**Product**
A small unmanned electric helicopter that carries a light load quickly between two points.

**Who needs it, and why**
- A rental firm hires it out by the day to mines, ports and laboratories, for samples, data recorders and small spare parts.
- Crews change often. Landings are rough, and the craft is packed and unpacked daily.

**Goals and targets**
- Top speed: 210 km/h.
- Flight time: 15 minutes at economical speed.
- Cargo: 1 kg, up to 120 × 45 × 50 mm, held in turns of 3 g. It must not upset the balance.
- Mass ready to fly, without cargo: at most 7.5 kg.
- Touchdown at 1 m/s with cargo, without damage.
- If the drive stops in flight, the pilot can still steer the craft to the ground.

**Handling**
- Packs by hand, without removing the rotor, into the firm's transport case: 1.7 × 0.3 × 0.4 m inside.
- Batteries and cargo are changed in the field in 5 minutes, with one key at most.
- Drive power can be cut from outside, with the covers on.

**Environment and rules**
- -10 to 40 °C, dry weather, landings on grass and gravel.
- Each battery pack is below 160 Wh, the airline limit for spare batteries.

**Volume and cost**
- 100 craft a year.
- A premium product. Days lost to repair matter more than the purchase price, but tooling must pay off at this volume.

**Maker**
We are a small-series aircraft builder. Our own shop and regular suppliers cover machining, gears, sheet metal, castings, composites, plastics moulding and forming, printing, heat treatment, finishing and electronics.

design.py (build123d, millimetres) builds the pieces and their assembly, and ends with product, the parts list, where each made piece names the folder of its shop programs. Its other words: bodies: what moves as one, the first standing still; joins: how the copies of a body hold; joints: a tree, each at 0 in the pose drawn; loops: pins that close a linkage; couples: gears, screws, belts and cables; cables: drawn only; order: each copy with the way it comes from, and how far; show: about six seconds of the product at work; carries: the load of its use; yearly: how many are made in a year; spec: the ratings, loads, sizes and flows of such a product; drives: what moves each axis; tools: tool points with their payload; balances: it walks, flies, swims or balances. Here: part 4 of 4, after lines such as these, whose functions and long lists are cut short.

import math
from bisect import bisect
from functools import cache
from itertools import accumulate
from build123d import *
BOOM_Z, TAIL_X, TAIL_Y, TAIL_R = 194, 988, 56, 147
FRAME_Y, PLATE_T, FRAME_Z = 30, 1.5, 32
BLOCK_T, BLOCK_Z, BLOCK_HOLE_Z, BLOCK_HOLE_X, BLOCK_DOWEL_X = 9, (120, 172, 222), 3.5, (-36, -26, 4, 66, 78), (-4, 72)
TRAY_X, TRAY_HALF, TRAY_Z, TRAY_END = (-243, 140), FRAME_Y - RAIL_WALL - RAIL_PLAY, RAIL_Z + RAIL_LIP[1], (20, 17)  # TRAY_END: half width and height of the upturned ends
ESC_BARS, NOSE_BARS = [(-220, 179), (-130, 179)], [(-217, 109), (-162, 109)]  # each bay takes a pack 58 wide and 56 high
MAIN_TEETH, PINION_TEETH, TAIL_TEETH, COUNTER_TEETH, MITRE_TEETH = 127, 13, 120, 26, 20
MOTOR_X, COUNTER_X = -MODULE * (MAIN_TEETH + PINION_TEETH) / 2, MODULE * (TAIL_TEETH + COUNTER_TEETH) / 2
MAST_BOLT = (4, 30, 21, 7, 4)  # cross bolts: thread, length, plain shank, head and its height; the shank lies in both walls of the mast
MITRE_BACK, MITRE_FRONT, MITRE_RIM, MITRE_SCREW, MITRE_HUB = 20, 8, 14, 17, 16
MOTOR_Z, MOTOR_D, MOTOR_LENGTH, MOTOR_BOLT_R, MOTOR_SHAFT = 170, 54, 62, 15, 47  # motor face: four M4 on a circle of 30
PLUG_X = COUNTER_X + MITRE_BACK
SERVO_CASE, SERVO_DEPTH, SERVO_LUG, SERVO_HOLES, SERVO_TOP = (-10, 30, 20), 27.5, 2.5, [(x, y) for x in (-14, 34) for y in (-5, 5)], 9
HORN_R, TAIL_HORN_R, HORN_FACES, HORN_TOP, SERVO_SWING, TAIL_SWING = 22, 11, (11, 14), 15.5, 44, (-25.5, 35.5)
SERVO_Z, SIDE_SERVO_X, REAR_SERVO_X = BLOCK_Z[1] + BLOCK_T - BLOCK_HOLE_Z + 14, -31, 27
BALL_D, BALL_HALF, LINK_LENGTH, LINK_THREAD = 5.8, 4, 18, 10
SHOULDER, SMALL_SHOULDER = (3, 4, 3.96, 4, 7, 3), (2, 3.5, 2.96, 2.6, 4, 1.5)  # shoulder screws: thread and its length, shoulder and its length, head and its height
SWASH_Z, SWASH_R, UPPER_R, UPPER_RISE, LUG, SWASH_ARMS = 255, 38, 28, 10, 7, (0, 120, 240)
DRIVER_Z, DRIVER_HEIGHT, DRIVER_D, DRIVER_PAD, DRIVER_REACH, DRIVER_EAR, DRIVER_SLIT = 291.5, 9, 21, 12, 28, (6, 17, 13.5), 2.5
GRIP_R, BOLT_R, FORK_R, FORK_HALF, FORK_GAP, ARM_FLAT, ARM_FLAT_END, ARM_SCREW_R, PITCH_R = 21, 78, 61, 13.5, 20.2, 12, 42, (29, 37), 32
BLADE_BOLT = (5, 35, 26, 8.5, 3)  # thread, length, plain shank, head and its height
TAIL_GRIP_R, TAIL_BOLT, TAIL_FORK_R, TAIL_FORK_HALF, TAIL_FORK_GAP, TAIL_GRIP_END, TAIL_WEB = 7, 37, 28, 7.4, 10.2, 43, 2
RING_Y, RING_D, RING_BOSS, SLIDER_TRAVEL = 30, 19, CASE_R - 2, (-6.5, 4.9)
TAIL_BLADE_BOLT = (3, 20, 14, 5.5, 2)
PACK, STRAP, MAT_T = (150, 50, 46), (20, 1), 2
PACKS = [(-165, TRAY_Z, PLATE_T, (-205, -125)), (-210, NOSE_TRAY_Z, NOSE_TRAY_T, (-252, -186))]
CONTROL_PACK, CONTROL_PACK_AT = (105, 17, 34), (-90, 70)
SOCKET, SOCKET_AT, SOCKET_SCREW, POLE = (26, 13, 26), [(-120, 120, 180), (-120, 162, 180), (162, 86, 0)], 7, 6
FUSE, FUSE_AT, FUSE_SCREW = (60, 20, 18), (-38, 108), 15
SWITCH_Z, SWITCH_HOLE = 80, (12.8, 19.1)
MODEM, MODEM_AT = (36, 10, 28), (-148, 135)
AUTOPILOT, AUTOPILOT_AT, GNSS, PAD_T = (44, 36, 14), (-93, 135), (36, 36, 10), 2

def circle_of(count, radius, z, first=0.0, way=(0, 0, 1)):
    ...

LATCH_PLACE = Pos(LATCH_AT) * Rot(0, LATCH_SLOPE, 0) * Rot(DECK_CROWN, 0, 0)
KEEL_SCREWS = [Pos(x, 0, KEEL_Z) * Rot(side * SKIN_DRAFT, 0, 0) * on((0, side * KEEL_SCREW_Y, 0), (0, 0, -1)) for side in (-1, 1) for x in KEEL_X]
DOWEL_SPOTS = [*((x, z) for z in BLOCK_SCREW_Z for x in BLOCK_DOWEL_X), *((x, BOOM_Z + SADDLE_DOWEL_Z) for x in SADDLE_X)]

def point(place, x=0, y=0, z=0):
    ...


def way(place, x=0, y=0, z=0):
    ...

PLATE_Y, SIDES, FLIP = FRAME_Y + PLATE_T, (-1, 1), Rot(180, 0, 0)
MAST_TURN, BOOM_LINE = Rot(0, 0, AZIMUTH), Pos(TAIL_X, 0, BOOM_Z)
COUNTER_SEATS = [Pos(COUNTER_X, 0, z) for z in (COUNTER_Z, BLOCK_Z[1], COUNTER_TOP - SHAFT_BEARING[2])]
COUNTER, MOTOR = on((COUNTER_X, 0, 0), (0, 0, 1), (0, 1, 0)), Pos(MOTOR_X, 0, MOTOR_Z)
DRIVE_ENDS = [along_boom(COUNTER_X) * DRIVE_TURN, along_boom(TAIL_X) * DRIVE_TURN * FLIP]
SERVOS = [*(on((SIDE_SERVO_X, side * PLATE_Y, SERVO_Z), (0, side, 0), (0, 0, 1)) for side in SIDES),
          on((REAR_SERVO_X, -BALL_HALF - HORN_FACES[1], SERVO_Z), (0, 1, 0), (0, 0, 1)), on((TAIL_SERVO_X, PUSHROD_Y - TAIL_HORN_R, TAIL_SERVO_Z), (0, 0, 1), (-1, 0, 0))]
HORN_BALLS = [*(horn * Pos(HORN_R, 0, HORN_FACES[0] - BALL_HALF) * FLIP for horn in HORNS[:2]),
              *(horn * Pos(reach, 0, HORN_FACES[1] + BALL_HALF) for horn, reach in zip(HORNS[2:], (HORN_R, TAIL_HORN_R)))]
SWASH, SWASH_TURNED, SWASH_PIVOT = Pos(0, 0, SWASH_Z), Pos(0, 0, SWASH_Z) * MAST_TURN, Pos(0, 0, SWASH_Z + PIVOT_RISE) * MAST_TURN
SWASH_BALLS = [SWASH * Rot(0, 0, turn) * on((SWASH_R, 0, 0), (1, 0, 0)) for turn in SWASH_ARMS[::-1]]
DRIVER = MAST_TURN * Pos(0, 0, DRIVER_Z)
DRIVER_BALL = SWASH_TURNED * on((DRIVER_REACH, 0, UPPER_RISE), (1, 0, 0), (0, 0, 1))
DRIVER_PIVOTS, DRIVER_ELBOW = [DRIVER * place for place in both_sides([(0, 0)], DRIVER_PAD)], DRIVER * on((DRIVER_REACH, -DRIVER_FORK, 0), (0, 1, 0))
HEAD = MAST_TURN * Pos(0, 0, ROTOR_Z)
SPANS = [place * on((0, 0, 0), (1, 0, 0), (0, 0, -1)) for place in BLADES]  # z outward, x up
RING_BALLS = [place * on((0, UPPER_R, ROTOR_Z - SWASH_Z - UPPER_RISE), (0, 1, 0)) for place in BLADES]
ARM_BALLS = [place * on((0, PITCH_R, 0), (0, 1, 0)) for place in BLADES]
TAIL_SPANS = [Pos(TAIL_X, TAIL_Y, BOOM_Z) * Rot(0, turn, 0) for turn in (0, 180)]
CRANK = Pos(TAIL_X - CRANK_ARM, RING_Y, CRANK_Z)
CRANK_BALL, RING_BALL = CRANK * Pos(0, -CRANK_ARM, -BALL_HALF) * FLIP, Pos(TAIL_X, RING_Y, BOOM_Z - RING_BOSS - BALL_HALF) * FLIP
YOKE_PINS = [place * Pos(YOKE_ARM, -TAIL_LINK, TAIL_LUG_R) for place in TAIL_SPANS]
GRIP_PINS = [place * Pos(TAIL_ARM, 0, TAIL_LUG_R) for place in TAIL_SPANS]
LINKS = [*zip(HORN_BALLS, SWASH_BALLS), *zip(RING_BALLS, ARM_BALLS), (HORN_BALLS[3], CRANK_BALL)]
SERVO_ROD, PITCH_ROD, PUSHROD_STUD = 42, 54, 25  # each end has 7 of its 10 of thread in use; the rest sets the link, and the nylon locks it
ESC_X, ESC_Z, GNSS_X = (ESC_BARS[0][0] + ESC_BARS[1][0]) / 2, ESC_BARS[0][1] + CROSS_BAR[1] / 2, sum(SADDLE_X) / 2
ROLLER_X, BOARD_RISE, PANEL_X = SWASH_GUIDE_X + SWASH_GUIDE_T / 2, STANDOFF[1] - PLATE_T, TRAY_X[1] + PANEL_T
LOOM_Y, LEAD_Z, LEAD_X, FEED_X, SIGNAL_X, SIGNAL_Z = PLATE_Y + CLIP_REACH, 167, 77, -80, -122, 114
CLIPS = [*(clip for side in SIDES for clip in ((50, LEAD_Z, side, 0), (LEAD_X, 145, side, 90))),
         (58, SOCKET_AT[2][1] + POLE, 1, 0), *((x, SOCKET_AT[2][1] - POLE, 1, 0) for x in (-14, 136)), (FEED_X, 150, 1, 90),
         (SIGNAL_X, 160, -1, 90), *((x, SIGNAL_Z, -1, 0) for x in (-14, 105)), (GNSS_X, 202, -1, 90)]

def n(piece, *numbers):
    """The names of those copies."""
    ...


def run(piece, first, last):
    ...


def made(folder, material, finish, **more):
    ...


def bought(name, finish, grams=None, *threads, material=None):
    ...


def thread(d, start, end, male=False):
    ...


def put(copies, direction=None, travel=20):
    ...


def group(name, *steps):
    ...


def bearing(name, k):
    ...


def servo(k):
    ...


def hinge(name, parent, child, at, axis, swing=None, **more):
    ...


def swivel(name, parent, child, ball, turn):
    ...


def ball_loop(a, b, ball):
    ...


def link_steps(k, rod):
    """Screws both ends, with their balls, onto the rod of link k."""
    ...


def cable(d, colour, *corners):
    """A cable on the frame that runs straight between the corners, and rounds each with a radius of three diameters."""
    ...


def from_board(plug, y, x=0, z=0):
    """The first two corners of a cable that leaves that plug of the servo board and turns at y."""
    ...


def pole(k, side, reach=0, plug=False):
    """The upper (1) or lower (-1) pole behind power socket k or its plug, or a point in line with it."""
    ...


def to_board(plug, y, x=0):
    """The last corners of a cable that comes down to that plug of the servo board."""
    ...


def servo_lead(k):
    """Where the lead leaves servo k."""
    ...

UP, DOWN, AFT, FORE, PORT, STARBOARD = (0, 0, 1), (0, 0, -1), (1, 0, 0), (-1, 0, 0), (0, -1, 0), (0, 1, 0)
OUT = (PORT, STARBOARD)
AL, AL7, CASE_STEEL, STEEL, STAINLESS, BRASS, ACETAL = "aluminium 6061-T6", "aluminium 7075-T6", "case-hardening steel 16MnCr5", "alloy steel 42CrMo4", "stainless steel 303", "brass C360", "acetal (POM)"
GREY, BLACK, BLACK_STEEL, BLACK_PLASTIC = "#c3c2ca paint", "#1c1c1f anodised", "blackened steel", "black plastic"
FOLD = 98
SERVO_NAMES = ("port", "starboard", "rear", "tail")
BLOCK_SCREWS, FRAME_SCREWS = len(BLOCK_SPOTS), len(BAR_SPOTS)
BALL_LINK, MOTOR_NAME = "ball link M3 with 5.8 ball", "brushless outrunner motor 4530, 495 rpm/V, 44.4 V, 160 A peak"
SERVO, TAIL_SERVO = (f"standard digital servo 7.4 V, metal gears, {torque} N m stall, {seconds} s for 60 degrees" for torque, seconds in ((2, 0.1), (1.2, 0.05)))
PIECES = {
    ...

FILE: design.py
    "Slider": made("slider", BRASS, "brass"), "Pitch ring": made("pitch_ring", AL, BLACK), "Yoke": made("yoke", AL7, BLACK),
    "Tail link": made("tail_link", ACETAL, BLACK_PLASTIC), "Bellcrank": made("bellcrank", AL7, BLACK),
    "Servo board": made("servo_board", "FR4", "green plastic"),

    # Every screw, rod and stud that goes into metal is set with medium thread locker; the nuts have nylon inserts
    **{name: bought(size, BLACK_STEEL) for size, names in {
        "ISO4762 M3x8": ["Block screw", "Frame screw", "Main gear screw", "Servo screw", "Controller screw"], "ISO4762 M3x10": ["Mount screw", "Guide screw", "Arm screw", "Boom lock screw"],
        "ISO4762 M3x12": ["Side servo screw", "Pinch screw", "Keel post screw"], "ISO4762 M3x25": ["Clamp screw"], "ISO4762 M3x30": ["Guide pin"], "ISO4762 M3x40": ["Support screw"],
        "ISO4762 M6x16": ["Spindle screw"], "ISO7380 M3x6": ["Horn screw", "Board screw", "Case screw", "Keel screw", "Avionics screw"],
        "ISO7380 M3x8": ["Tail grip screw", "Socket screw"], "ISO7380 M3x10": ["Shell screw"], "ISO7380 M3x12": ["Horn ball screw"], "ISO7380 M3x14": ["Head ball screw"],
        "ISO7380 M4x20": ["Bow screw"], "ISO10642 M3x6": ["Tail wheel screw"], "ISO10642 M3x8": ["Nose tray screw"], "ISO10642 M3x10": ["Button screw"], "ISO10642 M4x14": ["Motor screw"],
        "ISO4026 M3x4": ["Gear set screw", "Tail hub screw"], "ISO4026 M4x5": ["Pinion screw"], "ISO7089 M3": ["Mount washer"], "TAPPING 2.9x9.5": ["Rail screw", "Panel screw"],
        "ISO10511 M3": ["Tail blade nut"], "ISO10511 M4": ["Mast nut"], "ISO7040 M5": ["Blade nut"], "ISO7089 M6": ["Spindle washer"]}.items() for name in names},
    **{name: bought(f"blade bolt M{d} x {length}, class 12.9, low head, plain shank {shank} long", BLACK_STEEL, grams, thread(d, (0, 0, -shank), (0, 0, -length), True), material=STEEL)
       for name, (d, length, shank, _, _), grams in (("Blade bolt", BLADE_BOLT, 6), ("Tail blade bolt", TAIL_BLADE_BOLT, 1.3))},
    **{name: bought(f"mast bolt M{d} x {length}, class 12.9, socket head, plain shank {shank} long", BLACK_STEEL, 3.8, thread(d, (0, 0, -shank), (0, 0, -length), True), material=STEEL)
       for name, (d, length, shank, _, _) in (("Hub bolt", MAST_BOLT), ("Gear bolt", MAST_BOLT))},
    "Canopy screw": bought("ISO7380 M3x12", "stainless steel"), "Latch screw": bought("ISO7380 M3x6", "stainless steel"), "Holder ring": bought("ORING 24x2", "black rubber"),
    "Drive pin": bought("ISO2338 2x8", "steel"), "Frame dowel": bought("ISO2338 3x6", "steel"), "Insert": bought("INSERT M3x4", "brass"),
    "Clinch stud": bought("STUD M3x8", "zinc steel"), "Board standoff": bought("STANDOFF M3x6", "zinc steel"), "Tray nut": bought("CLINCH M4", "zinc steel"),
    "Thumb screw": bought("knurled thumb screw DIN 653 M4 x 12 with locking patch", "stainless steel", 6, thread(4, (0, 0, 0), (0, 0, -12), True)),
    # The blades come in pairs that are matched in weight and balance
    "Main blade": bought("carbon main rotor blade 716 mm for 2400 rpm, root 12, steel bush for a bolt of 5", "#d9dde3 paint", 190),
    "Tail blade": bought("carbon tail rotor blade 110 mm, root 5, brass bush for a bolt of 3", BLACK_PLASTIC, 7),
    "Boom": bought("roll-wrapped carbon tail boom 30 x 28 x 846", BLACK_PLASTIC, 119), "Drive tube": bought("roll-wrapped carbon torque tube 8 x 6 x 838", BLACK_PLASTIC, 28),
    **{name: bought("glass tape 20 wide, with epoxy", "white fabric", grams, material="fabric") for name, grams in (("Canopy tape", 5), ("Crown tape", 8), ("Keel tape", 6))},
    "Servo rod": bought(f"ROD M3x{SERVO_ROD}", "stainless steel"), "Pitch rod": bought(f"ROD M3x{PITCH_ROD}", "stainless steel"),
    "Pushrod stud": bought(f"ROD M3x{PUSHROD_STUD}", "stainless steel"), "Post stud": bought("ROD M3x16", "stainless steel"),
    **{f"{name} bearing {ring}": bought(size, "steel") for name, size in (("Mast", "BEARING 6902"), ("Shaft", "BEARING 686"), ("Tube", "BEARING 688"), ("Grip", "BEARING 6800")) for ring in ("inner", "outer")},
    "End bearing inner": bought("ball bearing 699ZZ 9x20x6", "steel", 2.5), "End bearing outer": bought("ball bearing 699ZZ 9x20x6", "steel", 5),
    "Case bearing inner": bought("flanged ball bearing F686ZZ 6x13x5", "steel", 0.9), "Case bearing outer": bought("flanged ball bearing F686ZZ 6x13x5", "steel", 2.1),
    "Tail bearing inner": bought("ball bearing MR105ZZ 5x10x4", "steel", 0.4), "Tail bearing outer": bought("ball bearing MR105ZZ 5x10x4", "steel", 0.8),
    "Swash bearing inner": bought("double-row angular-contact bearing 3806 30x42x10", "steel", 12), "Swash bearing outer": bought("double-row angular-contact bearing 3806 30x42x10", "steel", 20),
    "Grip thrust cage": bought("thrust ball bearing F9-20M, 4.6 kN static", "steel", 6), "Grip thrust washer": bought("thrust ball bearing F9-20M, 4.6 kN static", "steel", 2.6),
    "Tail thrust cage": bought("thrust ball bearing F5-10M", "steel", 0.7), "Tail thrust washer": bought("thrust ball bearing F5-10M", "steel", 0.5),
    "Clutch": bought("sprag clutch insert FE 428 Z 20x28x12, 85 N m", "steel", 14), "Clutch bearing": bought("ball bearing 6804ZZ 20x32x7", "steel", 18),
    "Thrust shim": bought("shim ring 9x12.5x1", "steel", 0.4),
    "Grip shim": bought("shim ring 10x13x1", "steel", 0.4), "Tail shim": bought("shim ring 5x6.6x0.5", "steel", 0.05), "Tail grip washer": bought("hardened washer 3x6.5x1", "steel", 0.2),
    "Damper": bought("rotor head damper 10x16x7, polyurethane 95 Shore A", "black rubber", 1, material="TPU"),
    # Nylon drives acetal, so that the open gears run dry
    **{name: bought(f"mitre gear, {kind} on an aluminium hub, module 1.25, 20 teeth, bore 6", BLACK_PLASTIC, 5, thread(3, (3, 0, MITRE_SCREW), (MITRE_HUB / 2, 0, MITRE_SCREW)))
       for name, kind in (("Mitre driver", "nylon"), ("Mitre gear", "acetal"))},
    "Elbow screw": bought("shoulder screw 4x16, M3", "stainless steel", 2.4, thread(3, (0, 0, 0), (0, 0, -SHOULDER[1]), True)),
    "Pivot screw": bought("shoulder screw 4x4, M3", "stainless steel", 1.2, thread(3, (0, 0, 0), (0, 0, -SHOULDER[1]), True)),
    "Tail link screw": bought("shoulder screw 3x2.6, M2", "stainless steel", 0.3, thread(2, (0, 0, 0), (0, 0, -SMALL_SHOULDER[1]), True)),
    "Link end": bought(BALL_LINK, BLACK_PLASTIC, 0.5, thread(3, (LINK_LENGTH, 0, 0), (LINK_LENGTH - LINK_THREAD, 0, 0)), material="PA6"), "Link ball": bought(BALL_LINK, "stainless steel", 0.5),
    "Driver link": bought("washout link with 5.8 ball", BLACK_PLASTIC, 0.8, material="PA6"), "Driver ball": bought("washout link with 5.8 ball", "stainless steel", 0.5),
    "Pitch ring ball": bought("press-in ball socket 8 with 5.8 ball", "stainless steel", 0.5), "Crank socket": bought("press-in ball socket 8 with 5.8 ball", "white plastic", 0.07, material="PA6"),
    "Motor stator": bought(MOTOR_NAME, "aluminium", 330, *(thread(4, p.position, point(p, z=-8)) for p in circle_of(4, MOTOR_BOLT_R, 0, 45, DOWN))), "Motor rotor": bought(MOTOR_NAME, BLACK, 210),
    "Servo case": bought(SERVO, BLACK_PLASTIC, 60), "Servo output": bought(SERVO, "steel", 3, thread(3, (0, 0, HORN_FACES[1]), (0, 0, HORN_FACES[1] - 6))),
    "Tail servo case": bought(TAIL_SERVO, BLACK_PLASTIC, 57), "Tail servo output": bought(TAIL_SERVO, "steel", 3, thread(3, (0, 0, HORN_FACES[1]), (0, 0, HORN_FACES[1] - 6))),
    **{name: bought(f"aluminium servo horn, 25-tooth spline, {reach} mm", "aluminium", 2, thread(3, (reach, 0, HORN_FACES[0]), (reach, 0, HORN_FACES[1])))
       for name, reach in (("Servo horn", HORN_R), ("Tail servo horn", TAIL_HORN_R))},
    "Flight pack": bought("lithium-polymer battery 6S 22.2 V 5000 mAh 45C with balance lead and thermistor", "#23408e plastic", 760),
    "Pack mat": bought("self-adhesive anti-slip foam mat 150 x 50 x 2", "dark grey plastic", 2, material="foam"),
    "Cargo mat": bought("self-adhesive anti-slip foam mat 80 x 50 x 2", "dark grey plastic", 1, material="foam"),
    "Control mat": bought("self-adhesive anti-slip foam mat 105 x 34 x 2", "dark grey plastic", 1, material="foam"),
    "Control pack": bought("lithium-polymer battery 2S 7.4 V 2100 mAh 25C with balance lead and thermistor", "#23408e plastic", 105),
    **{name: bought("hook-and-loop strap 20 x 300", "black fabric", 5, material="fabric") for name in ("Pack strap", "Nose strap", "Cargo strap")},
    "Control strap": bought("hook-and-loop strap 20 x 200", "black fabric", 3, material="fabric"),
    "Motor controller": bought("brushless motor controller 12S 160 A with governor, low-voltage and overload protection, 8 V supply output and serial telemetry", BLACK, 260),
    "Power socket": bought("keyed power socket QS8, 110 A, 180 A peak, in a screw-down holder", BLACK_PLASTIC, 15, *(thread(3, (0, y, 0), (0, y, 7)) for y in (-SOCKET_SCREW, SOCKET_SCREW))),
    "Power plug": bought("keyed power plug QS8-S, anti-spark", BLACK_PLASTIC, 12), "Arming plug": bought("arming plug QS8-S with both poles bridged", "red plastic", 15),
    "Flight fuse": bought("MIDI fuse 100 A 58 V in a covered holder", BLACK_PLASTIC, 32, *(thread(3, (x, 0, 0), (x, 0, 7)) for x in (-FUSE_SCREW, FUSE_SCREW))),
    "Cable clip": bought("self-adhesive cable clip 7", "white plastic", 0.6, material="PA6"),
    "Control switch": bought("snap-in rocker switch 20 A 14 V DC, cut-out 19 x 13", BLACK_PLASTIC, 5),
    "Damping pad": bought("self-adhesive foam pad 32 x 26 x 2", "dark grey plastic", 0.5, material="foam"),
    "Autopilot": bought("autopilot 5 V 2 W with gyros, accelerometers, barometer and receiver", "dark grey plastic", 32),
    "Satellite receiver": bought("satellite receiver with compass 5 V 0.3 W", BLACK_PLASTIC, 20), "Radio modem": bought("telemetry radio modem 5 V 1 W with antenna", BLACK_PLASTIC, 18),
    "Inner cushion": bought("rubber washer 3 x 7 x 2", "black rubber", 0.1, material="rubber EPDM"), "Dark cushion": bought("rubber washer 3 x 7 x 2", "black rubber", 0.1, material="rubber EPDM"),
    "Pale cushion": bought("silicone washer 3 x 7 x 2", "grey rubber", 0.1, material="silicone"),
}

BODIES = {
    "frame": n("Side plate", 1, 2),
    "main rotor": [*n("Mast"), *run("Mast bearing inner", 1, 3), *n("Clutch sleeve"), *n("Tail wheel"), *run("Tail wheel screw", 1, 4), *n("Clutch hub"), *n("Clutch"), *n("Clutch bearing", 1, 2),
                   *n("Main gear"), *run("Main gear screw", 1, 6), *n("Mast collar"), *n("Gear bolt"), *n("Mast nut", 1, 2), *n("Driver collar"), *n("Pinch screw"), *n("Pivot screw", 1, 2),
                   *n("Hub"), *n("Hub bolt"), *n("Head button"), *n("Button screw"), *n("Spindle"), *n("Damper", 1, 2), *n("Grip shim", 1, 2), *n("Thrust shim", 1, 2),
                   *n("Grip bearing inner", 1, 2), *n("End bearing inner", 1, 2), *n("Grip thrust washer", 1, 2), *n("Spindle washer", 1, 2), *n("Spindle screw", 1, 2)],
    "motor": [*n("Motor rotor"), *n("Pinion"), *n("Pinion screw"), *n("Shaft bearing inner", 4)],
    "countershaft": [*n("Countershaft"), *n("Counter gear"), *n("Counter spacer"), *run("Shaft bearing inner", 1, 3), *n("Mitre driver"), *n("Mitre spacer"), *n("Gear set screw", 1, 5)],
    "drive shaft": [*n("Drive tube"), *n("Drive stub", 1, 2), *n("Drive pin", 1, 2), *n("Mitre gear"), *n("Mitre driver", 2), *n("Gear set screw", 2, 3), *n("Shaft bearing inner", 5), *n("Tube bearing inner", 1, 2), *n("Case bearing inner")],
    "tail rotor": [*n("Tail shaft"), *n("Mitre gear", 2), *n("Gear set screw", 4), *n("Tail spacer"), *n("Case bearing inner", 2, 3), *n("Tail hub"), *n("Tail hub screw"), *run("Tail bearing inner", 1, 4),
                   *n("Tail thrust washer", 1, 2), *n("Tail shim", 1, 2), *n("Tail grip washer", 1, 2), *n("Tail grip screw", 1, 2)],
    **{f"{name} horn": [servo(k)[1], *(n("Servo horn", k) if k < 4 else n("Tail servo horn")), *n("Horn screw", k), *n("Horn ball screw", k), *n("Link ball", (1, 3, 5, 11)[k - 1])] for k, name in enumerate(SERVO_NAMES, 1)},
    **{f"{name} link": [*n("Servo rod", k), *n("Link end", 2 * k - 1, 2 * k)] for k, name in enumerate(SERVO_NAMES[:3], 1)},
    "swash ball": n("Swash ball"),
    "upper ring": [*n("Upper ring"), *n("Swash race", 1, 2), *n("Swash bearing inner"), *n("Link ball", 7, 9), *n("Driver ball"), *run("Head ball screw", 3, 5)],
    "lower ring": [*n("Lower ring"), *n("Swash bearing outer"), *n("Link ball", 2, 4, 6), *n("Head ball screw", 1, 2), *n("Guide sleeve"), *n("Guide pin")],
    "guide roller": n("Guide roller"), "driver arm": [*n("Driver arm"), *n("Elbow screw")], "driver link": n("Driver link"),
    **{f"pitch link {k}": [*n("Pitch rod", k), *n("Link end", 5 + 2 * k, 6 + 2 * k)] for k in (1, 2)},
    **{f"grip {k}": [*n("Grip", k), *n("Grip bearing outer", k), *n("End bearing outer", k), *n("Grip thrust cage", k), *n("Pitch arm", k), *n("Arm screw", 2 * k - 1, 2 * k), *n("Link ball", 6 + 2 * k),
                     *n("Head ball screw", 5 + k), *n("Blade bush", 2 * k - 1, 2 * k), *n("Blade bolt", k), *n("Blade nut", k)] for k in (1, 2)},
    **{f"blade {k}": n("Main blade", k) for k in (1, 2)},
    "slider": [*n("Slider"), *n("Yoke"), *n("Tube bearing inner", 3), *n("Tail link screw", 1, 2)],
    "pitch ring": [*n("Pitch ring"), *n("Tube bearing outer", 3), *n("Pitch ring ball"), *n("Horn ball screw", 6)],
    **{f"tail link {k}": n("Tail link", k) for k in (1, 2)},
    **{f"tail grip {k}": [*n("Tail grip", k), *n("Tail bearing outer", 2 * k - 1, 2 * k), *n("Tail thrust cage", k), *n("Tail link screw", 2 + k),
                          *n("Tail bush", 2 * k - 1, 2 * k), *n("Tail blade bolt", k), *n("Tail blade nut", k)] for k in (1, 2)},
    **{f"tail blade {k}": n("Tail blade", k) for k in (1, 2)},
    "bellcrank": [*n("Bellcrank"), *n("Crank socket"), *n("Link ball", 12), *n("Horn ball screw", 5)],
    "pushrod": [*n("Pushrod"), *n("Pushrod stud", 1, 2), *n("Link end", 11, 12)],
}

JOINS = [
    # Bearings are set in their seats with retaining compound, which lets go when it is warmed
    *([f"{name} bearing outer-{k}", f"Bearing block-{k}", "glue"] for name in ("Mast", "Shaft") for k in (1, 2, 3)),
    ["Shaft bearing outer-4", "Pinion support-1", "glue"], ["Shaft bearing outer-5", "Boom plug-1", "glue"], *([f"Case bearing outer-{k}", "Tail case-1", "glue"] for k in (1, 2, 3)),
    *([f"Clutch bearing-{k}", "Clutch hub-1", "glue"] for k in (1, 2)),
    *([f"Tube bearing outer-{k}", f"Bearing holder-{k}", "glue"] for k in (1, 2)), *([f"Tube bearing inner-{k}", "Drive tube-1", "glue"] for k in (1, 2)),
    *([f"Swash race-{k}", "Upper ring-1", "glue"] for k in (1, 2)), ["Swash bearing inner-1", "Upper ring-1", "glue"], ["Swash bearing outer-1", "Lower ring-1", "glue"],
    *([f"{name} bearing outer-{k}", f"Grip-{k}", "glue"] for name in ("Grip", "End") for k in (1, 2)),
    *([f"{name}-{k}", f"{grip_name}-{(k + 1) // 2}", "glue"] for name, grip_name in (("Tail bearing outer", "Tail grip"), ("Blade bush", "Grip"), ("Tail bush", "Tail grip")) for k in (1, 2, 3, 4)),
    ["Tube bearing outer-3", "Pitch ring-1", "glue"], ["Yoke-1", "Slider-1", "glue"],
    *([f"Mast bearing inner-{k}", "Mast-1", "press"] for k in (1, 3)), *([f"Shaft bearing inner-{k}", "Countershaft-1", "press"] for k in (1, 2, 3)),
    ["Shaft bearing inner-4", "Motor rotor-1", "press"], *([f"Case bearing inner-{k}", "Tail shaft-1", "press"] for k in (2, 3)), *([f"Tail bearing inner-{k}", "Tail hub-1", "press"] for k in (1, 3)),
    *([f"Power plug-{k}", f"Power socket-{k}", "press"] for k in (1, 2)), ["Arming plug-1", "Power socket-3", "press"], ["Control switch-1", "Rear panel-1", "press"],
    *([f"Frame dowel-{k}", copy, "press"] for k, copy in enumerate(2 * (n("Bearing block", 1, 1, 2, 2, 3, 3) + n("Boom saddle", 1, 2)), 1)),
    *([f"Clinch stud-{k}", f"Side plate-{(k + 1) // 2}", "press"] for k in (1, 2, 3, 4)), *([f"Board standoff-{k}", "Side plate-1", "press"] for k in (1, 2, 3, 4)),
    ["Tray nut-1", "Battery tray-1", "press"], *([f"Insert-{k}", "Keel-1" if k < 7 else "Canopy latch-1", "press"] for k in range(1, 8)),
    # The drive tube's ends are bonded and cross-pinned; the pins are m6 in reamed holes, and go in with the same epoxy
    *([f"Drive stub-{k}", "Drive tube-1", "glue"] for k in (1, 2)), *([f"Drive pin-{k}", f"Drive stub-{k}", "press"] for k in (1, 2)),
    ["Boom plug-1", "Boom-1", "glue"], *([f"Holder ring-{k}", "Boom-1", "press"] for k in (1, 2)), *([f"Rod guide-{k}", "Boom-1", "glue"] for k in (1, 2)),
    ["Boom cap-1", "Boom plug-1", "clamp"], ["Boom cap-2", "Boom-1", "clamp"], ["Driver collar-1", "Mast-1", "clamp"],
    *([f"Pushrod stud-{k}", "Pushrod-1", "glue"] for k in (1, 2)), ["Crank socket-1", "Bellcrank-1", "press"], *([f"Damper-{k}", "Hub-1", "press"] for k in (1, 2)),
    *([f"Skid-{k}", f"Bow-{j}", "glue"] for k in (1, 2) for j in (1, 2)),  # epoxy, in the clasps
    *([f"{strap}-{k}", copy, "tie"] for k in (1, 2) for strap, copies in (
        ("Pack strap", ("Flight pack-1", "Battery tray-1")), ("Nose strap", ("Flight pack-2", "Nose tray-1")), ("Cargo strap", ("Battery tray-1",))) for copy in copies),
    ["Pack mat-1", "Battery tray-1", "glue"], ["Cargo mat-1", "Battery tray-1", "glue"], ["Pack mat-2", "Nose tray-1", "glue"],
    ["Control mat-1", "Side plate-1", "glue"], ["Control strap-1", "Control pack-1", "tie"], ["Control strap-1", "Side plate-1", "tie"],
    *([f"Cable clip-{k}", f"Side plate-{1 + (side > 0)}", "glue"] for k, (_, _, side, _) in enumerate(CLIPS, 1)),
    *([f"Damping pad-{k}", copy, "glue"] for k, pair in enumerate((("Autopilot-1", "Side plate-1"), ("Satellite receiver-1", "Avionics tray-1"), ("Radio modem-1", "Side plate-1")), 1) for copy in pair),
    *([f"Inner cushion-{k}", copy, "glue"] for k, copy in enumerate(n("Front post", 1, 2) + n("Middle post", 1, 2) + n("Rear post", 1, 2), 1)),
    ["Port canopy-1", "Starboard canopy-1", "glue"],  # only ahead of the mast; behind it the latch holds them together
    ["Port fairing-1", "Starboard fairing-1", "glue"],
    *([f"{name}-1", f"{side} {shell_name}-1", "glue"] for shell_name, names in (("fairing", ("Bulkhead", "Crown tape", "Keel tape")), ("canopy", ("Nose former", "Canopy tape")))
      for name in names for side in ("Port", "Starboard")),
    ["Canopy hook-1", "Port canopy-1", "glue"], ["Canopy hook-2", "Starboard canopy-1", "glue"], ["Canopy latch-1", "Starboard canopy-1", "glue"],
]

JOINTS = [
    hinge("main rotor", "frame", "main rotor", (0, 0, BLOCK_Z[1]), DOWN),
    hinge("motor", "frame", "motor", MOTOR.position, UP),
    hinge("countershaft", "frame", "countershaft", COUNTER_SEATS[1].position, UP),
    hinge("drive shaft", "frame", "drive shaft", (PLUG_X, 0, BOOM_Z), FORE),
    hinge("tail rotor", "frame", "tail rotor", BOOM_LINE.position, STARBOARD),
    *(hinge(f"{name} servo", "frame", f"{name} horn", point(place, z=SERVO_TOP), PORT, (-SERVO_SWING, SERVO_SWING)) for name, place in zip(SERVO_NAMES[:3], SERVOS)),
    hinge("tail servo", "frame", "tail horn", point(SERVOS[3], z=SERVO_TOP), UP, TAIL_SWING),
    *(swivel(f"{name} link", f"{name} horn", f"{name} link", ball, 60) for name, ball in zip(SERVO_NAMES[:3], HORN_BALLS)),
    # 12 degrees of collective with 10 of cyclic take 6.7 mm and 11.7 degrees of the swashplate, and nearly the servos' whole swing.
    {"name": "collective", "type": "slide", "on": "main rotor", "moves": "swash ball", "at": list(SWASH_PIVOT.position), "axis": list(UP), "range": [-10, 10]},
    {"name": "cyclic", "type": "ball", "on": "swash ball", "moves": "upper ring", "at": list(SWASH_PIVOT.position), "axis": list(UP), "range": {"tilt": [-15, 15], "lean": [-15, 15], "turn": [-8, 8]}},
    hinge("swash bearing", "upper ring", "lower ring", SWASH.position, UP),
    {"name": "guide roller", "type": "turn-slide", "on": "lower ring", "moves": "guide roller", "at": [ROLLER_X, 0, SWASH_Z], "axis": list(AFT), "range": {"slide": [-2, 4], "turn": [-180, 180]}},
    hinge("driver arm", "main rotor", "driver arm", DRIVER_PIVOTS[1].position, way(DRIVER, y=1), (-32, 32)),
    hinge("driver elbow", "driver arm", "driver link", point(DRIVER, DRIVER_REACH), way(DRIVER, y=1), (-42, 30)),
    *(hinge(f"feather {k}", "main rotor", f"grip {k}", point(span, z=GRIP_R), way(span, z=-1), (-23, 23)) for k, span in enumerate(SPANS, 1)),
    *(swivel(f"pitch link {k}", "upper ring", f"pitch link {k}", ball, 20) for k, ball in enumerate(RING_BALLS, 1)),
    *(hinge(f"lag {k}", f"grip {k}", f"blade {k}", point(span, z=BOLT_R), UP, (-FOLD, FOLD), holds_by=[f"Blade bush-{2 * k}", f"Main blade-{k}"]) for k, span in enumerate(SPANS, 1)),
    {"name": "tail pitch", "type": "slide", "on": "tail rotor", "moves": "slider", "at": [TAIL_X, RING_Y, BOOM_Z], "axis": list(STARBOARD), "range": list(SLIDER_TRAVEL)},
    hinge("pitch ring", "slider", "pitch ring", (TAIL_X, RING_Y, BOOM_Z), PORT),
    *(hinge(f"tail link {k}", "slider", f"tail link {k}", pin.position, way(pin, z=1), (-2, 9)) for k, pin in enumerate(YOKE_PINS, 1)),

    *(hinge(f"tail feather {k}", "tail rotor", f"tail grip {k}", point(span, z=TAIL_GRIP_R), way(span, z=-1), (-27, 37)) for k, span in enumerate(TAIL_SPANS, 1)),
    *(hinge(f"tail lag {k}", f"tail grip {k}", f"tail blade {k}", point(span, z=TAIL_BOLT), STARBOARD, (-90, 90), holds_by=[f"Tail bush-{2 * k}", f"Tail blade-{k}"]) for k, span in enumerate(TAIL_SPANS, 1)),
    hinge("bellcrank", "frame", "bellcrank", CRANK.position, UP, (-14.5, 11)),
    swivel("pushrod", "tail horn", "pushrod", HORN_BALLS[3], 40),
]

LOOPS = [
    *(ball_loop(f"{name} link", "lower ring", ball) for name, ball in zip(SERVO_NAMES, SWASH_BALLS)),
    {"between": ["frame", "guide roller"], "type": "slot", "at": [ROLLER_X, 0, SWASH_Z], "axis": list(AFT), "along": list(UP)},
    ball_loop("driver link", "upper ring", DRIVER_BALL),
    *(ball_loop(f"pitch link {k}", f"grip {k}", ball) for k, ball in enumerate(ARM_BALLS, 1)),
    *({"between": [f"tail link {k}", f"tail grip {k}"], "at": list(pin.position), "axis": list(way(pin, z=1))} for k, pin in enumerate(GRIP_PINS, 1)),
    ball_loop("bellcrank", "pitch ring", RING_BALL), ball_loop("pushrod", "bellcrank", CRANK_BALL),
]


def grip_steps(k):
    out, lead = way(SPANS[k - 1], z=1), way(SPANS[k - 1], y=1)
    return [put(n("Damper", k), out, 50), put(n("Grip shim", k), out, 40),
            group(f"grip {k}", put(n("Grip", k)), put(bearing("Grip bearing", k), -out, 8), put(n("Pitch arm", k), lead), put(n("Arm screw", 2 * k - 1, 2 * k), lead, 12)),
            put([f"@grip {k}"], out, 70), put(n("Grip thrust cage", k) + n("Grip thrust washer", k), out, 52), put(n("Thrust shim", k), out, 48),
            put(bearing("End bearing", k), out, 46), put(n("Spindle washer", k), out, 42), put(n("Spindle screw", k), out, 56), *bush_steps("Blade bush", k, DOWN, 4, out)]


def bush_steps(name, k, across, lift, out):
    """The two bushes of grip k go into its cheeks from inside the fork."""
    return [{"put": n(name, 2 * k - j), "path": [list(Vector(across) * side * lift), list(out * 24)]} for j, side in ((1, 1), (0, -1))]


def tail_grip_steps(k):
    out = way(TAIL_SPANS[k - 1], z=1)
    return [group(f"tail grip {k}", put(n("Tail grip", k)), put(bearing("Tail bearing", 2 * k - 1), -out, 6)), put([f"@tail grip {k}"], out, 20),
            put(n("Tail thrust cage", k) + n("Tail thrust washer", k), out, 32), put(n("Tail shim", k), out, 30), put(bearing("Tail bearing", 2 * k), out, 28),
            put(n("Tail grip washer", k), out, 24), put(n("Tail grip screw", k), out, 30), *bush_steps("Tail bush", k, STARBOARD, 2.5, out)]


def dowel_steps(*numbers):
    return [put(n("Frame dowel", *(k + side * len(DOWEL_SPOTS) for k in numbers)), OUT[side], 8) for side in (0, 1)]


def block_steps(k, face):
    return group(f"block {k}", put(n("Bearing block", k)), *dowel_steps(2 * k - 1, 2 * k), put(bearing("Mast bearing", k), face, 10), put(bearing("Shaft bearing", k), face, 10))


def plate_screws(*numbers, sides=(0, 1)):
    """Those screws of the cross members, on both sides."""
    return [put(n("Frame screw", *(k + side * FRAME_SCREWS for k in numbers)), OUT[side], 12) for side in sides]


def plate_steps(k):
    """A side plate with its studs, posts and rail."""
    out, inward = OUT[k - 1], OUT[2 - k]
    return [put(n("Side plate", k)), put(n("Clinch stud", 2 * k - 1, 2 * k), inward, 10), put(n("Front post", k), out), put(n("Rear post", k), out),
            put(n("Tray rail", k), inward, 10), put(run("Rail screw", 6 * k - 5, 6 * k), out, 12)]


SPAN_WAY = way(HEAD, x=1)
ORDER = [
    # The gearbox tower
    block_steps(1, UP), put(["@block 1"]),
    group("countershaft", put(n("Countershaft")), put(n("Counter gear"), DOWN, 30), put(n("Gear set screw", 5), STARBOARD, 8), put(n("Counter spacer"), UP, 90)), put(["@countershaft"], UP, 10),
    group("main gear", put(n("Clutch hub")), put(n("Clutch"), UP, 22), put(n("Clutch bearing", 1), DOWN, 6), put(n("Clutch bearing", 2), UP, 6), put(n("Main gear"), UP, 25), put(run("Main gear screw", 1, 6), UP, 20)),
    group("gear stack", put(n("Clutch sleeve")), put(n("Tail wheel"), UP, 45), put(run("Tail wheel screw", 1, 4), UP, 10), put(["@main gear"], UP, 40), put(n("Mast collar"), UP, 14)),
    put(["@gear stack"], UP, 110), put(n("Mast"), UP, 55), put(n("Gear bolt"), SPAN_WAY, 70), put(n("Mast nut"), -SPAN_WAY, 55),
    block_steps(2, DOWN), put(["@block 2"], UP, 160), put(n("Mitre driver"), UP, 35), put(n("Gear set screw"), STARBOARD, 8), put(n("Mitre spacer"), UP, 20),
    block_steps(3, UP), put(["@block 3"], UP, 110),
    group("rear servo", put(servo(3)), put(n("Servo horn", 3), STARBOARD, 8), put(n("Horn screw", 3), STARBOARD, 8)), put(["@rear servo"], PORT, 35), put(run("Servo screw", 1, 4), PORT, 35),
    # The frame
    group("port plate", *plate_steps(1), put(run("Board standoff", 1, 4), STARBOARD, 8), put(n("Servo board"), PORT, 10), put(run("Board screw", 1, 4), PORT, 14)),
    put(["@port plate"], PORT, 45), put(run("Block screw", 1, BLOCK_SCREWS), PORT, 12),
    group("tail servo", put(n("Tail servo mount")), put(servo(4), UP, 35), put(run("Servo screw", 5, 8), UP, 18), put(n("Tail servo horn"), UP, 8), put(n("Horn screw", 4), UP, 8),
          put(n("Link end", 11) + n("Link ball", 11), UP, 8), put(n("Horn ball screw", 4), UP, 14)),
    put(["@tail servo"], STARBOARD, 70), *(step for k in (1, 2) for step in (group(f"saddle {k}", put(n("Boom saddle", k)), *dowel_steps(6 + k)), put([f"@saddle {k}"], STARBOARD, 70))),
    *plate_screws(11, 12, 13, 14, sides=[0]),
    group("starboard plate", *plate_steps(2), put(run("Power socket", 1, 3) + n("Flight fuse"), STARBOARD), put(run("Socket screw", 1, 8), PORT, 10)),
    put(["@starboard plate"], STARBOARD, 45), put(run("Block screw", BLOCK_SCREWS + 1, 2 * BLOCK_SCREWS), STARBOARD, 12), *plate_screws(11, 12, 13, 14, sides=[1]),
    group("rear panel", put(n("Rear panel")), put(n("Control switch"), AFT, 20)), {"put": ["@rear panel"], "path": [[-8, 0, 0], [0, 0, -80]]},
    put(n("Panel screw", 1, 2), PORT, 12), put(n("Panel screw", 3, 4), STARBOARD, 12),
    *(step for k in (1, 2) for step in (put(n("Post stud", k), OUT[k - 1], 12), put(n("Middle post", k), OUT[k - 1], 10), put(n("Inner cushion", k, k + 2, k + 4), OUT[k - 1], 5))),
    group("motor", put(n("Motor stator") + n("Motor rotor")), put(n("Motor mount"), DOWN, 50), put(run("Motor screw", 1, 4), DOWN, 45), put(n("Pinion"), DOWN, 50), put(n("Pinion screw"), AFT, 8),
          group("support", put(n("Pinion support")), put(bearing("Shaft bearing", 4), UP, 40)), put(["@support"], DOWN, 45), put(n("Support screw", 1, 2), DOWN, 50)),
    {"put": ["@motor"], "path": [[-6, 0, 0], [0, 0, 120]]}, *(put(n(name, 2 * k + 1, 2 * k + 2), OUT[k], 12) for k in (0, 1) for name in ("Mount washer", "Mount screw")),
    put(run("Foot bar", 1, 3), DOWN, 20), *plate_screws(*range(1, 7)),
    group("keel", put(n("Keel")), *(put(n("Insert", k), way(place, z=1), 6) for k, place in enumerate(KEEL_SCREWS, 1))), put(["@keel"], DOWN, 20), put(n("Keel post screw", 1, 2), DOWN, 30),
    group("landing gear", put(n("Skid")), put(n("Bow", 1, 2), AFT, 280), put(n("Skid", 2), FORE, 280)), put(["@landing gear"], DOWN, 20), put(run("Bow screw", 1, 4), DOWN, 22),
    # Servos and swashplate
    put(servo(1), PORT, 35), put(run("Side servo screw", 1, 4), PORT, 16), put(servo(2), STARBOARD, 35), put(run("Side servo screw", 5, 8), STARBOARD, 16),
    group("swashplate", put(n("Upper ring")), put(n("Swash race"), DOWN, 20), put(n("Swash ball"), DOWN, 24), put(n("Swash race", 2), DOWN, 16),
          group("lower ring", put(n("Lower ring")), put(bearing("Swash bearing", 1), UP, 12)), put(["@lower ring"], DOWN, 14)),
    put(["@swashplate"], UP, 90),
    *(step for k in (1, 2) for step in (
        group(f"horn {k}", *link_steps(k - 1, f"Servo rod-{k}"), put(n("Servo horn", k), OUT[k - 1], 10), put(n("Horn ball screw", k), OUT[2 - k], 14)),
        put([f"@horn {k}"], OUT[k - 1], 15), put(n("Horn screw", k), OUT[k - 1], 8), put(n("Head ball screw", k), way(SWASH_BALLS[k - 1], z=1), 16))),
    group("rear link", *link_steps(2, "Servo rod-3")), put(["@rear link"], (0.06, 0, 1), 90), put(n("Horn ball screw", 3), STARBOARD, 45),
    *(step for k in (1, 2) for step in (put(n("Link end", 5 + 2 * k) + n("Link ball", 5 + 2 * k), UP, 15), put(n("Head ball screw", 2 + k), way(RING_BALLS[k - 1], z=1), 16))),
    put(n("Swash guide"), UP, 50), put(n("Guide screw", 1, 2), UP, 14), put(n("Guide sleeve"), AFT, 25), put(n("Guide roller"), AFT, 25), put(n("Guide pin"), AFT, 35),
    group("driver", put(n("Driver arm")), put(n("Driver link") + n("Driver ball"), SPAN_WAY, 10), put(n("Elbow screw"), way(HEAD, y=1), 22),
          put(n("Driver collar"), UP, 10), *(put(n("Pivot screw", k), way(place, z=1), 10) for k, place in enumerate(DRIVER_PIVOTS, 1))),
    put(["@driver"], UP, 75), put(n("Pinch screw"), way(HEAD, y=1), 35), put(n("Head ball screw", 5), SPAN_WAY, 16),
    # Boom
    group("drive shaft", put(n("Drive tube")),
          *(step for k, end in ((1, FORE), (2, AFT)) for step in (
              group(f"holder {k}", put(n("Bearing holder", k)), put(bearing("Tube bearing", k), FORE, 8), put(n("Holder ring", k), AFT, 8)), put([f"@holder {k}"], end, 295),
              put(n("Drive stub", k), end, 25), put(n("Drive pin", k), way(DRIVE_ENDS[0], x=1), 10)))),
    group("boom", put(n("Boom")), put(n("Rod guide"), AFT, 550), put(n("Rod guide", 2), AFT, 270), put(n("Boom plug"), FORE, 28), put(bearing("Shaft bearing", 5), FORE, 8),
          put(["@drive shaft"], AFT, 890), put(n("Mitre gear"), FORE, 14), put(n("Gear set screw", 2), way(DRIVE_ENDS[0], x=1), 8)),
    {"put": ["@boom"], "path": [[20, 0, 0], [0, 0, 80]]}, put(n("Boom cap", 1, 2), UP, 25), put(n("Avionics tray"), UP, 25), put(n("Boom lock screw"), UP, 14), put(run("Clamp screw", 1, 4), UP, 28),
    put(run("Avionics screw", 1, 4), UP, 10),
    group("pushrod", put(n("Pushrod")), put(n("Pushrod stud"), FORE, 18), put(n("Pushrod stud", 2), AFT, 18), put(n("Link end", 12) + n("Link ball", 12), AFT, 12)), put(["@pushrod"], AFT, 880),
    # Supply and avionics
    put(n("Cross bar", 3, 4), UP, 80), *plate_screws(9, 10), put(n("Nose tray"), UP, 70), put(run("Nose tray screw", 1, 4), UP, 14),
    put(n("Cross bar", 1, 2), UP, 40), *plate_screws(7, 8), put(n("Motor controller"), UP, 30), put(run("Controller screw", 1, 4), UP, 30),
    put(n("Pack mat", 2), FORE, 200), put(n("Damping pad", 2), UP, 5), put(n("Satellite receiver"), UP, 10), put(n("Damping pad", 1, 3), PORT, 5), put(n("Autopilot") + n("Radio modem"), PORT, 10),
    put(n("Control mat"), PORT, 5), put(n("Control pack"), PORT, 10), {"put": n("Control strap"), "in_place": "tied"},
    *(put([f"Cable clip-{k}" for k, clip in enumerate(CLIPS, 1) if clip[2] == side], (0, side, 0), 5) for side in SIDES),
    # Fairing and tail unit
    group("fairing", put(n("Port fairing")), put(n("Bulkhead"), STARBOARD, 30), put(n("Starboard fairing"), STARBOARD, 30), {"put": n("Crown tape") + n("Keel tape"), "in_place": "poured"}),
    put(["@fairing"], AFT, 920), put(n("Dark cushion", 3), PORT, 5), put(n("Shell screw", 3), PORT, 12), put(n("Dark cushion", 4), STARBOARD, 5), put(n("Shell screw", 4), STARBOARD, 12),
    # The tail unit is built and set on the bench; it goes on and comes off whole, by its two screws, a set screw and the pushrod's ball
    group("tail unit", put(n("Tail case")), *({"put": bearing("Case bearing", k), "path": [list(move), [0, 0, 25]]} for k, move in ((1, (6, 0, 0)), (2, (0, 6, 0)), (3, (0, -6, 0)))),
          put(n("Mitre driver", 2), UP, 30), {"put": n("Mitre gear", 2), "path": [[4, 0, 0], [0, 0, 30]]}, put(n("Tail spacer"), UP, 22), put(n("Tail shaft"), STARBOARD, 45), put(n("Gear set screw", 4), AFT, 22),
          group("slider", put(n("Pitch ring")), put(bearing("Tube bearing", 3), PORT, 8), put(n("Slider"), PORT, 22), put(n("Yoke"), STARBOARD, 16)),
          put(["@slider"], STARBOARD, 40), group("tail hub", put(n("Tail hub")), *tail_grip_steps(1), *tail_grip_steps(2)), put(["@tail hub"], STARBOARD, 16), put(n("Tail hub screw"), AFT, 10),
          *(step for k, out in ((1, UP), (2, DOWN)) for step in (put(n("Tail link", k), out, 35), put(n("Tail link screw", k, k + 2), out, 35))),
          group("bellcrank", put(n("Bellcrank")), put(n("Crank socket") + n("Pitch ring ball"), UP, 8)), put(["@bellcrank"], DOWN, 14), put(n("Pivot screw", 3), DOWN, 10), put(n("Horn ball screw", 6), DOWN, 14)),
    put(["@tail unit"], AFT, 70), put(n("Case screw"), PORT, 14), put(n("Case screw", 2), STARBOARD, 14), put(n("Gear set screw", 3), way(DRIVE_ENDS[1], x=1), 12), put(n("Horn ball screw", 5), DOWN, 14),
    *(step for k, out in ((1, UP), (2, DOWN)) for step in (put(n("Tail blade", k), out, 18), put(n("Tail blade bolt", k), PORT, 22), put(n("Tail blade nut", k), STARBOARD, 8))),
    # Belly and main rotor
    *(step for k, side in ((1, "Port"), (2, "Starboard")) for step in (put(n(f"{side} belly"), OUT[k - 1], 100), put(n("Dark cushion", k), OUT[k - 1], 5), put(n("Shell screw", k), OUT[k - 1], 12))),
    *(put(n("Keel screw", k), way(place, z=1), 8) for k, place in enumerate(KEEL_SCREWS, 1)),
    *(step for k, (a, b) in enumerate(LINKS[3:5], 1) for line in [(b.position - a.position).normalized()] for step in (
        put(n("Pitch rod", k), line, 25), put(n("Link end", 6 + 2 * k) + n("Link ball", 6 + 2 * k), line, 12))),
    group("head", put(n("Hub")), put(n("Spindle"), SPAN_WAY, 75), *grip_steps(1), *grip_steps(2), put(n("Head button"), UP, 8), put(n("Button screw"), UP, 12)),
    put(["@head"], UP, 45), put(n("Hub bolt"), SPAN_WAY, 32), put(n("Mast nut", 2), -SPAN_WAY, 10),
    *(step for k in (1, 2) for step in (
        put(n("Head ball screw", 5 + k), way(ARM_BALLS[k - 1], z=1), 16),
        put(n("Main blade", k), way(SPANS[k - 1], z=1), 30), put(n("Blade bolt", k), UP, 38), put(n("Blade nut", k), DOWN, 10))),
    # Packs, cargo and canopy go on from the front, as they do before each flight; the drive is armed last, from behind
    group("tray", put(n("Battery tray")), put(n("Tray nut"), FORE, 8), put(n("Pack mat") + n("Cargo mat"), UP, 5), put(n("Flight pack"), UP, 20), {"put": n("Pack strap", 1, 2) + n("Cargo strap", 1, 2), "in_place": "tied"}),
    put(["@tray"], FORE, 400), put(n("Thumb screw"), AFT, 14), put(n("Flight pack", 2), FORE, 150), {"put": n("Nose strap", 1, 2), "in_place": "tied"}, put(n("Power plug", 1, 2), FORE, 10),
    group("canopy", put(n("Port canopy")), put(n("Canopy hook"), STARBOARD, 10), put(n("Nose former"), STARBOARD, 40),
          group("starboard canopy", put(n("Starboard canopy")), put(n("Canopy hook", 2), PORT, 10)), put(["@starboard canopy"], STARBOARD, 40), {"put": n("Canopy tape"), "in_place": "poured"}),
    put(["@canopy"], FORE, 490), *(step for k in (1, 2) for step in (put(n("Pale cushion", k), OUT[k - 1], 5), put(n("Canopy screw", k), OUT[k - 1], 14))),
    group("latch", put(n("Canopy latch")), put(n("Insert", 7), way(LATCH_PLACE, z=1), 6)), {"put": ["@latch"], "path": [[0, 0, -5], [35, 0, -18], [0, 60, 0]]},
    put(n("Latch screw"), way(LATCH_PLACE, z=1), 8), put(n("Arming plug"), AFT, 10),
]

# Flight rail, 44.4 V, 80 A, and 110 A for moments, to which the motor controller is set: the two packs in series through sockets 1 and 2, the fuse of 100 A, and the arming plug in socket 3, which
#   cuts the drive when it is pulled, to the motor controller; three phases from there to the motor. PTFE wire of 10 mm2.
# Control rail, 7.4 V, 18 A with all four servos stalled: the control pack, good for 50 A, to the servo board and through the control switch, on wire of 2.5 mm2 and
#   plugs of 30 A; each servo has its own fuse of 7 A and a plug of 10 A. The autopilot watches this pack's voltage, and no cut-out opens it in flight.
# Avionics rail, 5 V, 0.7 A: the board's converter, which holds 5 V down to 5.4 V, to the autopilot, and on to the satellite receiver and the radio modem. It is fed through
#   diodes from both the control rail and the motor controller's 8 V output, each with its own fuse.
# Signals: the autopilot's five outputs run in its cable to the board, and from there to each servo and to the motor controller. The controller's cable brings back
#   the flight packs' voltage, current and used charge, its own temperature and the motor's speed, from which the autopilot warns and turns home.
# Servo leads have three cores. The leads cross the side plates in wide windows, clear of the edges, and clips hold the long runs off the gears.
HEAVY, ESC_REAR, ESC_SIDE, FEED_Z, PHASE_Z, SWITCH_X = 5, ESC_BARS[1][0] - 6, 25, pole(2, 1)[2] + 30, MOTOR_Z + 4, PANEL_X - 17
PACK_FRONT, FUSE_ENDS = [x - PACK[0] / 2 for x, *_ in PACKS], [(FUSE_AT[0] + side * FUSE[0] / 2, LOOM_Y, FUSE_AT[1]) for side in SIDES]
CABLES = [
    # The packs' leads leave at their front ends, so that they come out with the packs
    *(cable(HEAVY, colour, (PACK_FRONT[0] + 5, PACK[1] / 2, z), (PACK_FRONT[0] + 5, y, z), (PACK_FRONT[0] + 5, y, pole(1, side)[2]), pole(1, side, 20, True), pole(1, side, 0, True))
      for side, colour, y, z in ((1, "black", 40, 87), (-1, "red", 47, 79))),
    *(cable(HEAVY, colour, (PACK_FRONT[1] + 6, PACK[1] / 2, z), (PACK_FRONT[1] + 19, LOOM_Y, z), (-200, LOOM_Y, z), pole(2, side, 20, True), pole(2, side, 0, True))
      for side, colour, z in ((1, "black", 156), (-1, "red", 146))),
    cable(HEAVY, "red", pole(2, -1), pole(2, -1, 15), pole(1, 1, 15), pole(1, 1)),
    cable(HEAVY, "red", pole(1, -1), pole(1, -1, 10), Vector(FUSE_ENDS[0]) - (10, 0, 0), FUSE_ENDS[0]),
    cable(HEAVY, "red", FUSE_ENDS[1], Vector(FUSE_ENDS[1]) + (10, 0, 0), pole(3, 1, 120), pole(3, 1)),
    cable(HEAVY, "red", pole(3, -1), (FEED_X, LOOM_Y, pole(3, -1)[2]), (FEED_X, LOOM_Y + 9, FUSE_AT[1]), (FEED_X, LOOM_Y, 135), (FEED_X, LOOM_Y, FEED_Z + 7), (-165, LOOM_Y, FEED_Z + 7), (-178, ESC_SIDE, FEED_Z + 7)),
    cable(HEAVY, "black", pole(2, 1), pole(2, 1, 15), (pole(2, 1, 15)[0], LOOM_Y, FEED_Z), (-140, LOOM_Y, FEED_Z), (-153, ESC_SIDE, FEED_Z)),
    *(cable(HEAVY, colour, (ESC_REAR, y, ESC_Z + 9), (ESC_REAR + 12, y, ESC_Z + 9), (-108, y, PHASE_Z), (MOTOR_X - math.sqrt(MOTOR_D ** 2 / 4 - y * y), y, PHASE_Z))
      for y, colour in ((-6, "red"), (0, "yellow"), (6, "blue"))),
    *(cable(3, colour, (CONTROL_PACK_AT[0] + CONTROL_PACK[0] / 2, -41, z), (-27, -41, z), (-27, y, z), *from_board("battery", y, x)[::-1])
      for colour, x, y, z in (("black", -3.6, -61, 58), ("red", 3.6, -67, 65))),
    *(cable(3, "red", *from_board("switch", -63 + 3 * side, 3.6 * side), (112, -50, z), (112, 0, z), (SWITCH_X, 0, z)) for side, z in ((1, SWITCH_Z - 3.5), (-1, SWITCH_Z + 3.5))),
    cable(3.5, "black", *from_board("motor controller", -56), (-108, -56, 93), (SIGNAL_X, -LOOM_Y, 112), (SIGNAL_X, -LOOM_Y, FEED_Z), (-140, -LOOM_Y, FEED_Z), (-153, -ESC_SIDE, FEED_Z)),
    # The side servos' leads go down through the middle block and out over the main gear
    cable(3, "black", servo_lead(0), (SIDE_SERVO_X, servo_lead(0).Y, LEAD_Z), (0, 1.6 - LOOM_Y, LEAD_Z), (LEAD_X, 1.6 - LOOM_Y, LEAD_Z), (LEAD_X, 1.6 - LOOM_Y, 123), (40, -48, 123), *to_board("port servo", -60)),
    cable(3, "black", servo_lead(1), (SIDE_SERVO_X, servo_lead(1).Y, LEAD_Z), (0, LOOM_Y, LEAD_Z), (LEAD_X, LOOM_Y, LEAD_Z), (LEAD_X, LOOM_Y, 102), (LEAD_X, -60, 102), *from_board("starboard servo", -60)[::-1]),
    cable(3, "black", servo_lead(2), (REAR_SERVO_X, servo_lead(2).Y, LEAD_Z), (42, -1.6 - LOOM_Y, LEAD_Z), (LEAD_X, -1.6 - LOOM_Y, LEAD_Z), (LEAD_X, -1.6 - LOOM_Y, 127), (55, -56, 119), *to_board("rear servo", -62)),
    cable(3, "black", servo_lead(3), servo_lead(3) + (11, 0, 0), servo_lead(3) + (11, -38, 0), (100, -55, 112), *to_board("tail servo", -66)),
    cable(4, "grey", *from_board("autopilot", -58), (-5, -58, 104), (AUTOPILOT_AT[0] + 8, -41, 104), (AUTOPILOT_AT[0] + 8, -41, AUTOPILOT_AT[1] - AUTOPILOT[1] / 2)),
    cable(3, "grey", (AUTOPILOT_AT[0] - AUTOPILOT[0] / 2, -42, MODEM_AT[1]), (MODEM_AT[0] + MODEM[0] / 2, -42, MODEM_AT[1])),
    cable(3, "grey", (AUTOPILOT_AT[0] + AUTOPILOT[0] / 2, -LOOM_Y, 121), (-63, -LOOM_Y, 121), (-50, -LOOM_Y, SIGNAL_Z), (GNSS_X, -LOOM_Y, SIGNAL_Z), (GNSS_X, -LOOM_Y, 221), (GNSS_X, -GNSS[1] / 2, 221)),
]

product = {
    "name": "Unmanned electric speed helicopter",
    "yearly": 100,
    "pieces": PIECES,
    "bodies": BODIES,
    "joins": JOINS,
    "joints": JOINTS,
    "loops": LOOPS,
    "couples": [{"follows": "motor", "drive": "main rotor", "ratio": MAIN_TEETH / PINION_TEETH, "between": ["Pinion-1", "Main gear-1"]},
                {"follows": "countershaft", "drive": "main rotor", "ratio": TAIL_TEETH / COUNTER_TEETH, "between": ["Counter gear-1", "Tail wheel-1"]},
                {"follows": "drive shaft", "drive": "countershaft", "ratio": 1, "between": ["Mitre gear-1", "Mitre driver-1"]},
                {"follows": "tail rotor", "drive": "drive shaft", "ratio": 1, "between": ["Mitre gear-2", "Mitre driver-2"]}],
    # The motor gives 0.0193 N m for each ampere: 80 A for good and 110 A at the peak, where the controller holds it to spare the main gear, through 127:13
    "drives": [{"joint": "main rotor", "by": ["Motor stator-1", "Motor rotor-1"], "rated": 14, "peak": 20, "speed": 10800},
               *({"joint": f"{name} servo", "by": servo(k), "rated": 1, "peak": 2, "speed": 600} for k, name in enumerate(SERVO_NAMES[:3], 1)),
               {"joint": "tail servo", "by": servo(4), "rated": 0.6, "peak": 1.2, "speed": 1200}],
    "tools": [{"on": "Battery tray-1", "at": [0, 0, TRAY_Z + PLATE_T], "payload_kg": 1}],
    "balances": True,
    "cables": CABLES,
    "order": ORDER,
    "show": [{"move": {"main rotor": 90, "port servo": 18, "starboard servo": 18, "rear servo": 18, "tail servo": -24}, "seconds": 1},
             {"move": {"main rotor": 360, "port servo": 7, "starboard servo": 7, "rear servo": 38, "tail servo": 34}, "seconds": 1.1, "steady": True},
             {"move": {"main rotor": 630, "port servo": 37, "starboard servo": 8, "rear servo": 7, "tail servo": -20}, "seconds": 1.1, "steady": True},
             {"move": {"main rotor": 900, "port servo": -6, "starboard servo": -40, "rear servo": -6, "tail servo": 16}, "seconds": 1.1, "steady": True},
             {"move": {"main rotor": 1170, "port servo": -6, "starboard servo": -6, "rear servo": -40, "tail servo": 0}, "seconds": 1.1, "steady": True},
             {"move": {"main rotor": 1260, "port servo": 0, "starboard servo": 0, "rear servo": 0}, "seconds": 0.9}],
    "carries": [{"on": ["Battery tray-1"], "newtons": 30}],  # the payload in a turn of 3 g
    "spec": {"grams": 6300, "volts": 44.4, "watts": 710, "run_hours": 0.25,
             "loads": [{"joint": "main rotor", "newton_metres": 14}]},
}
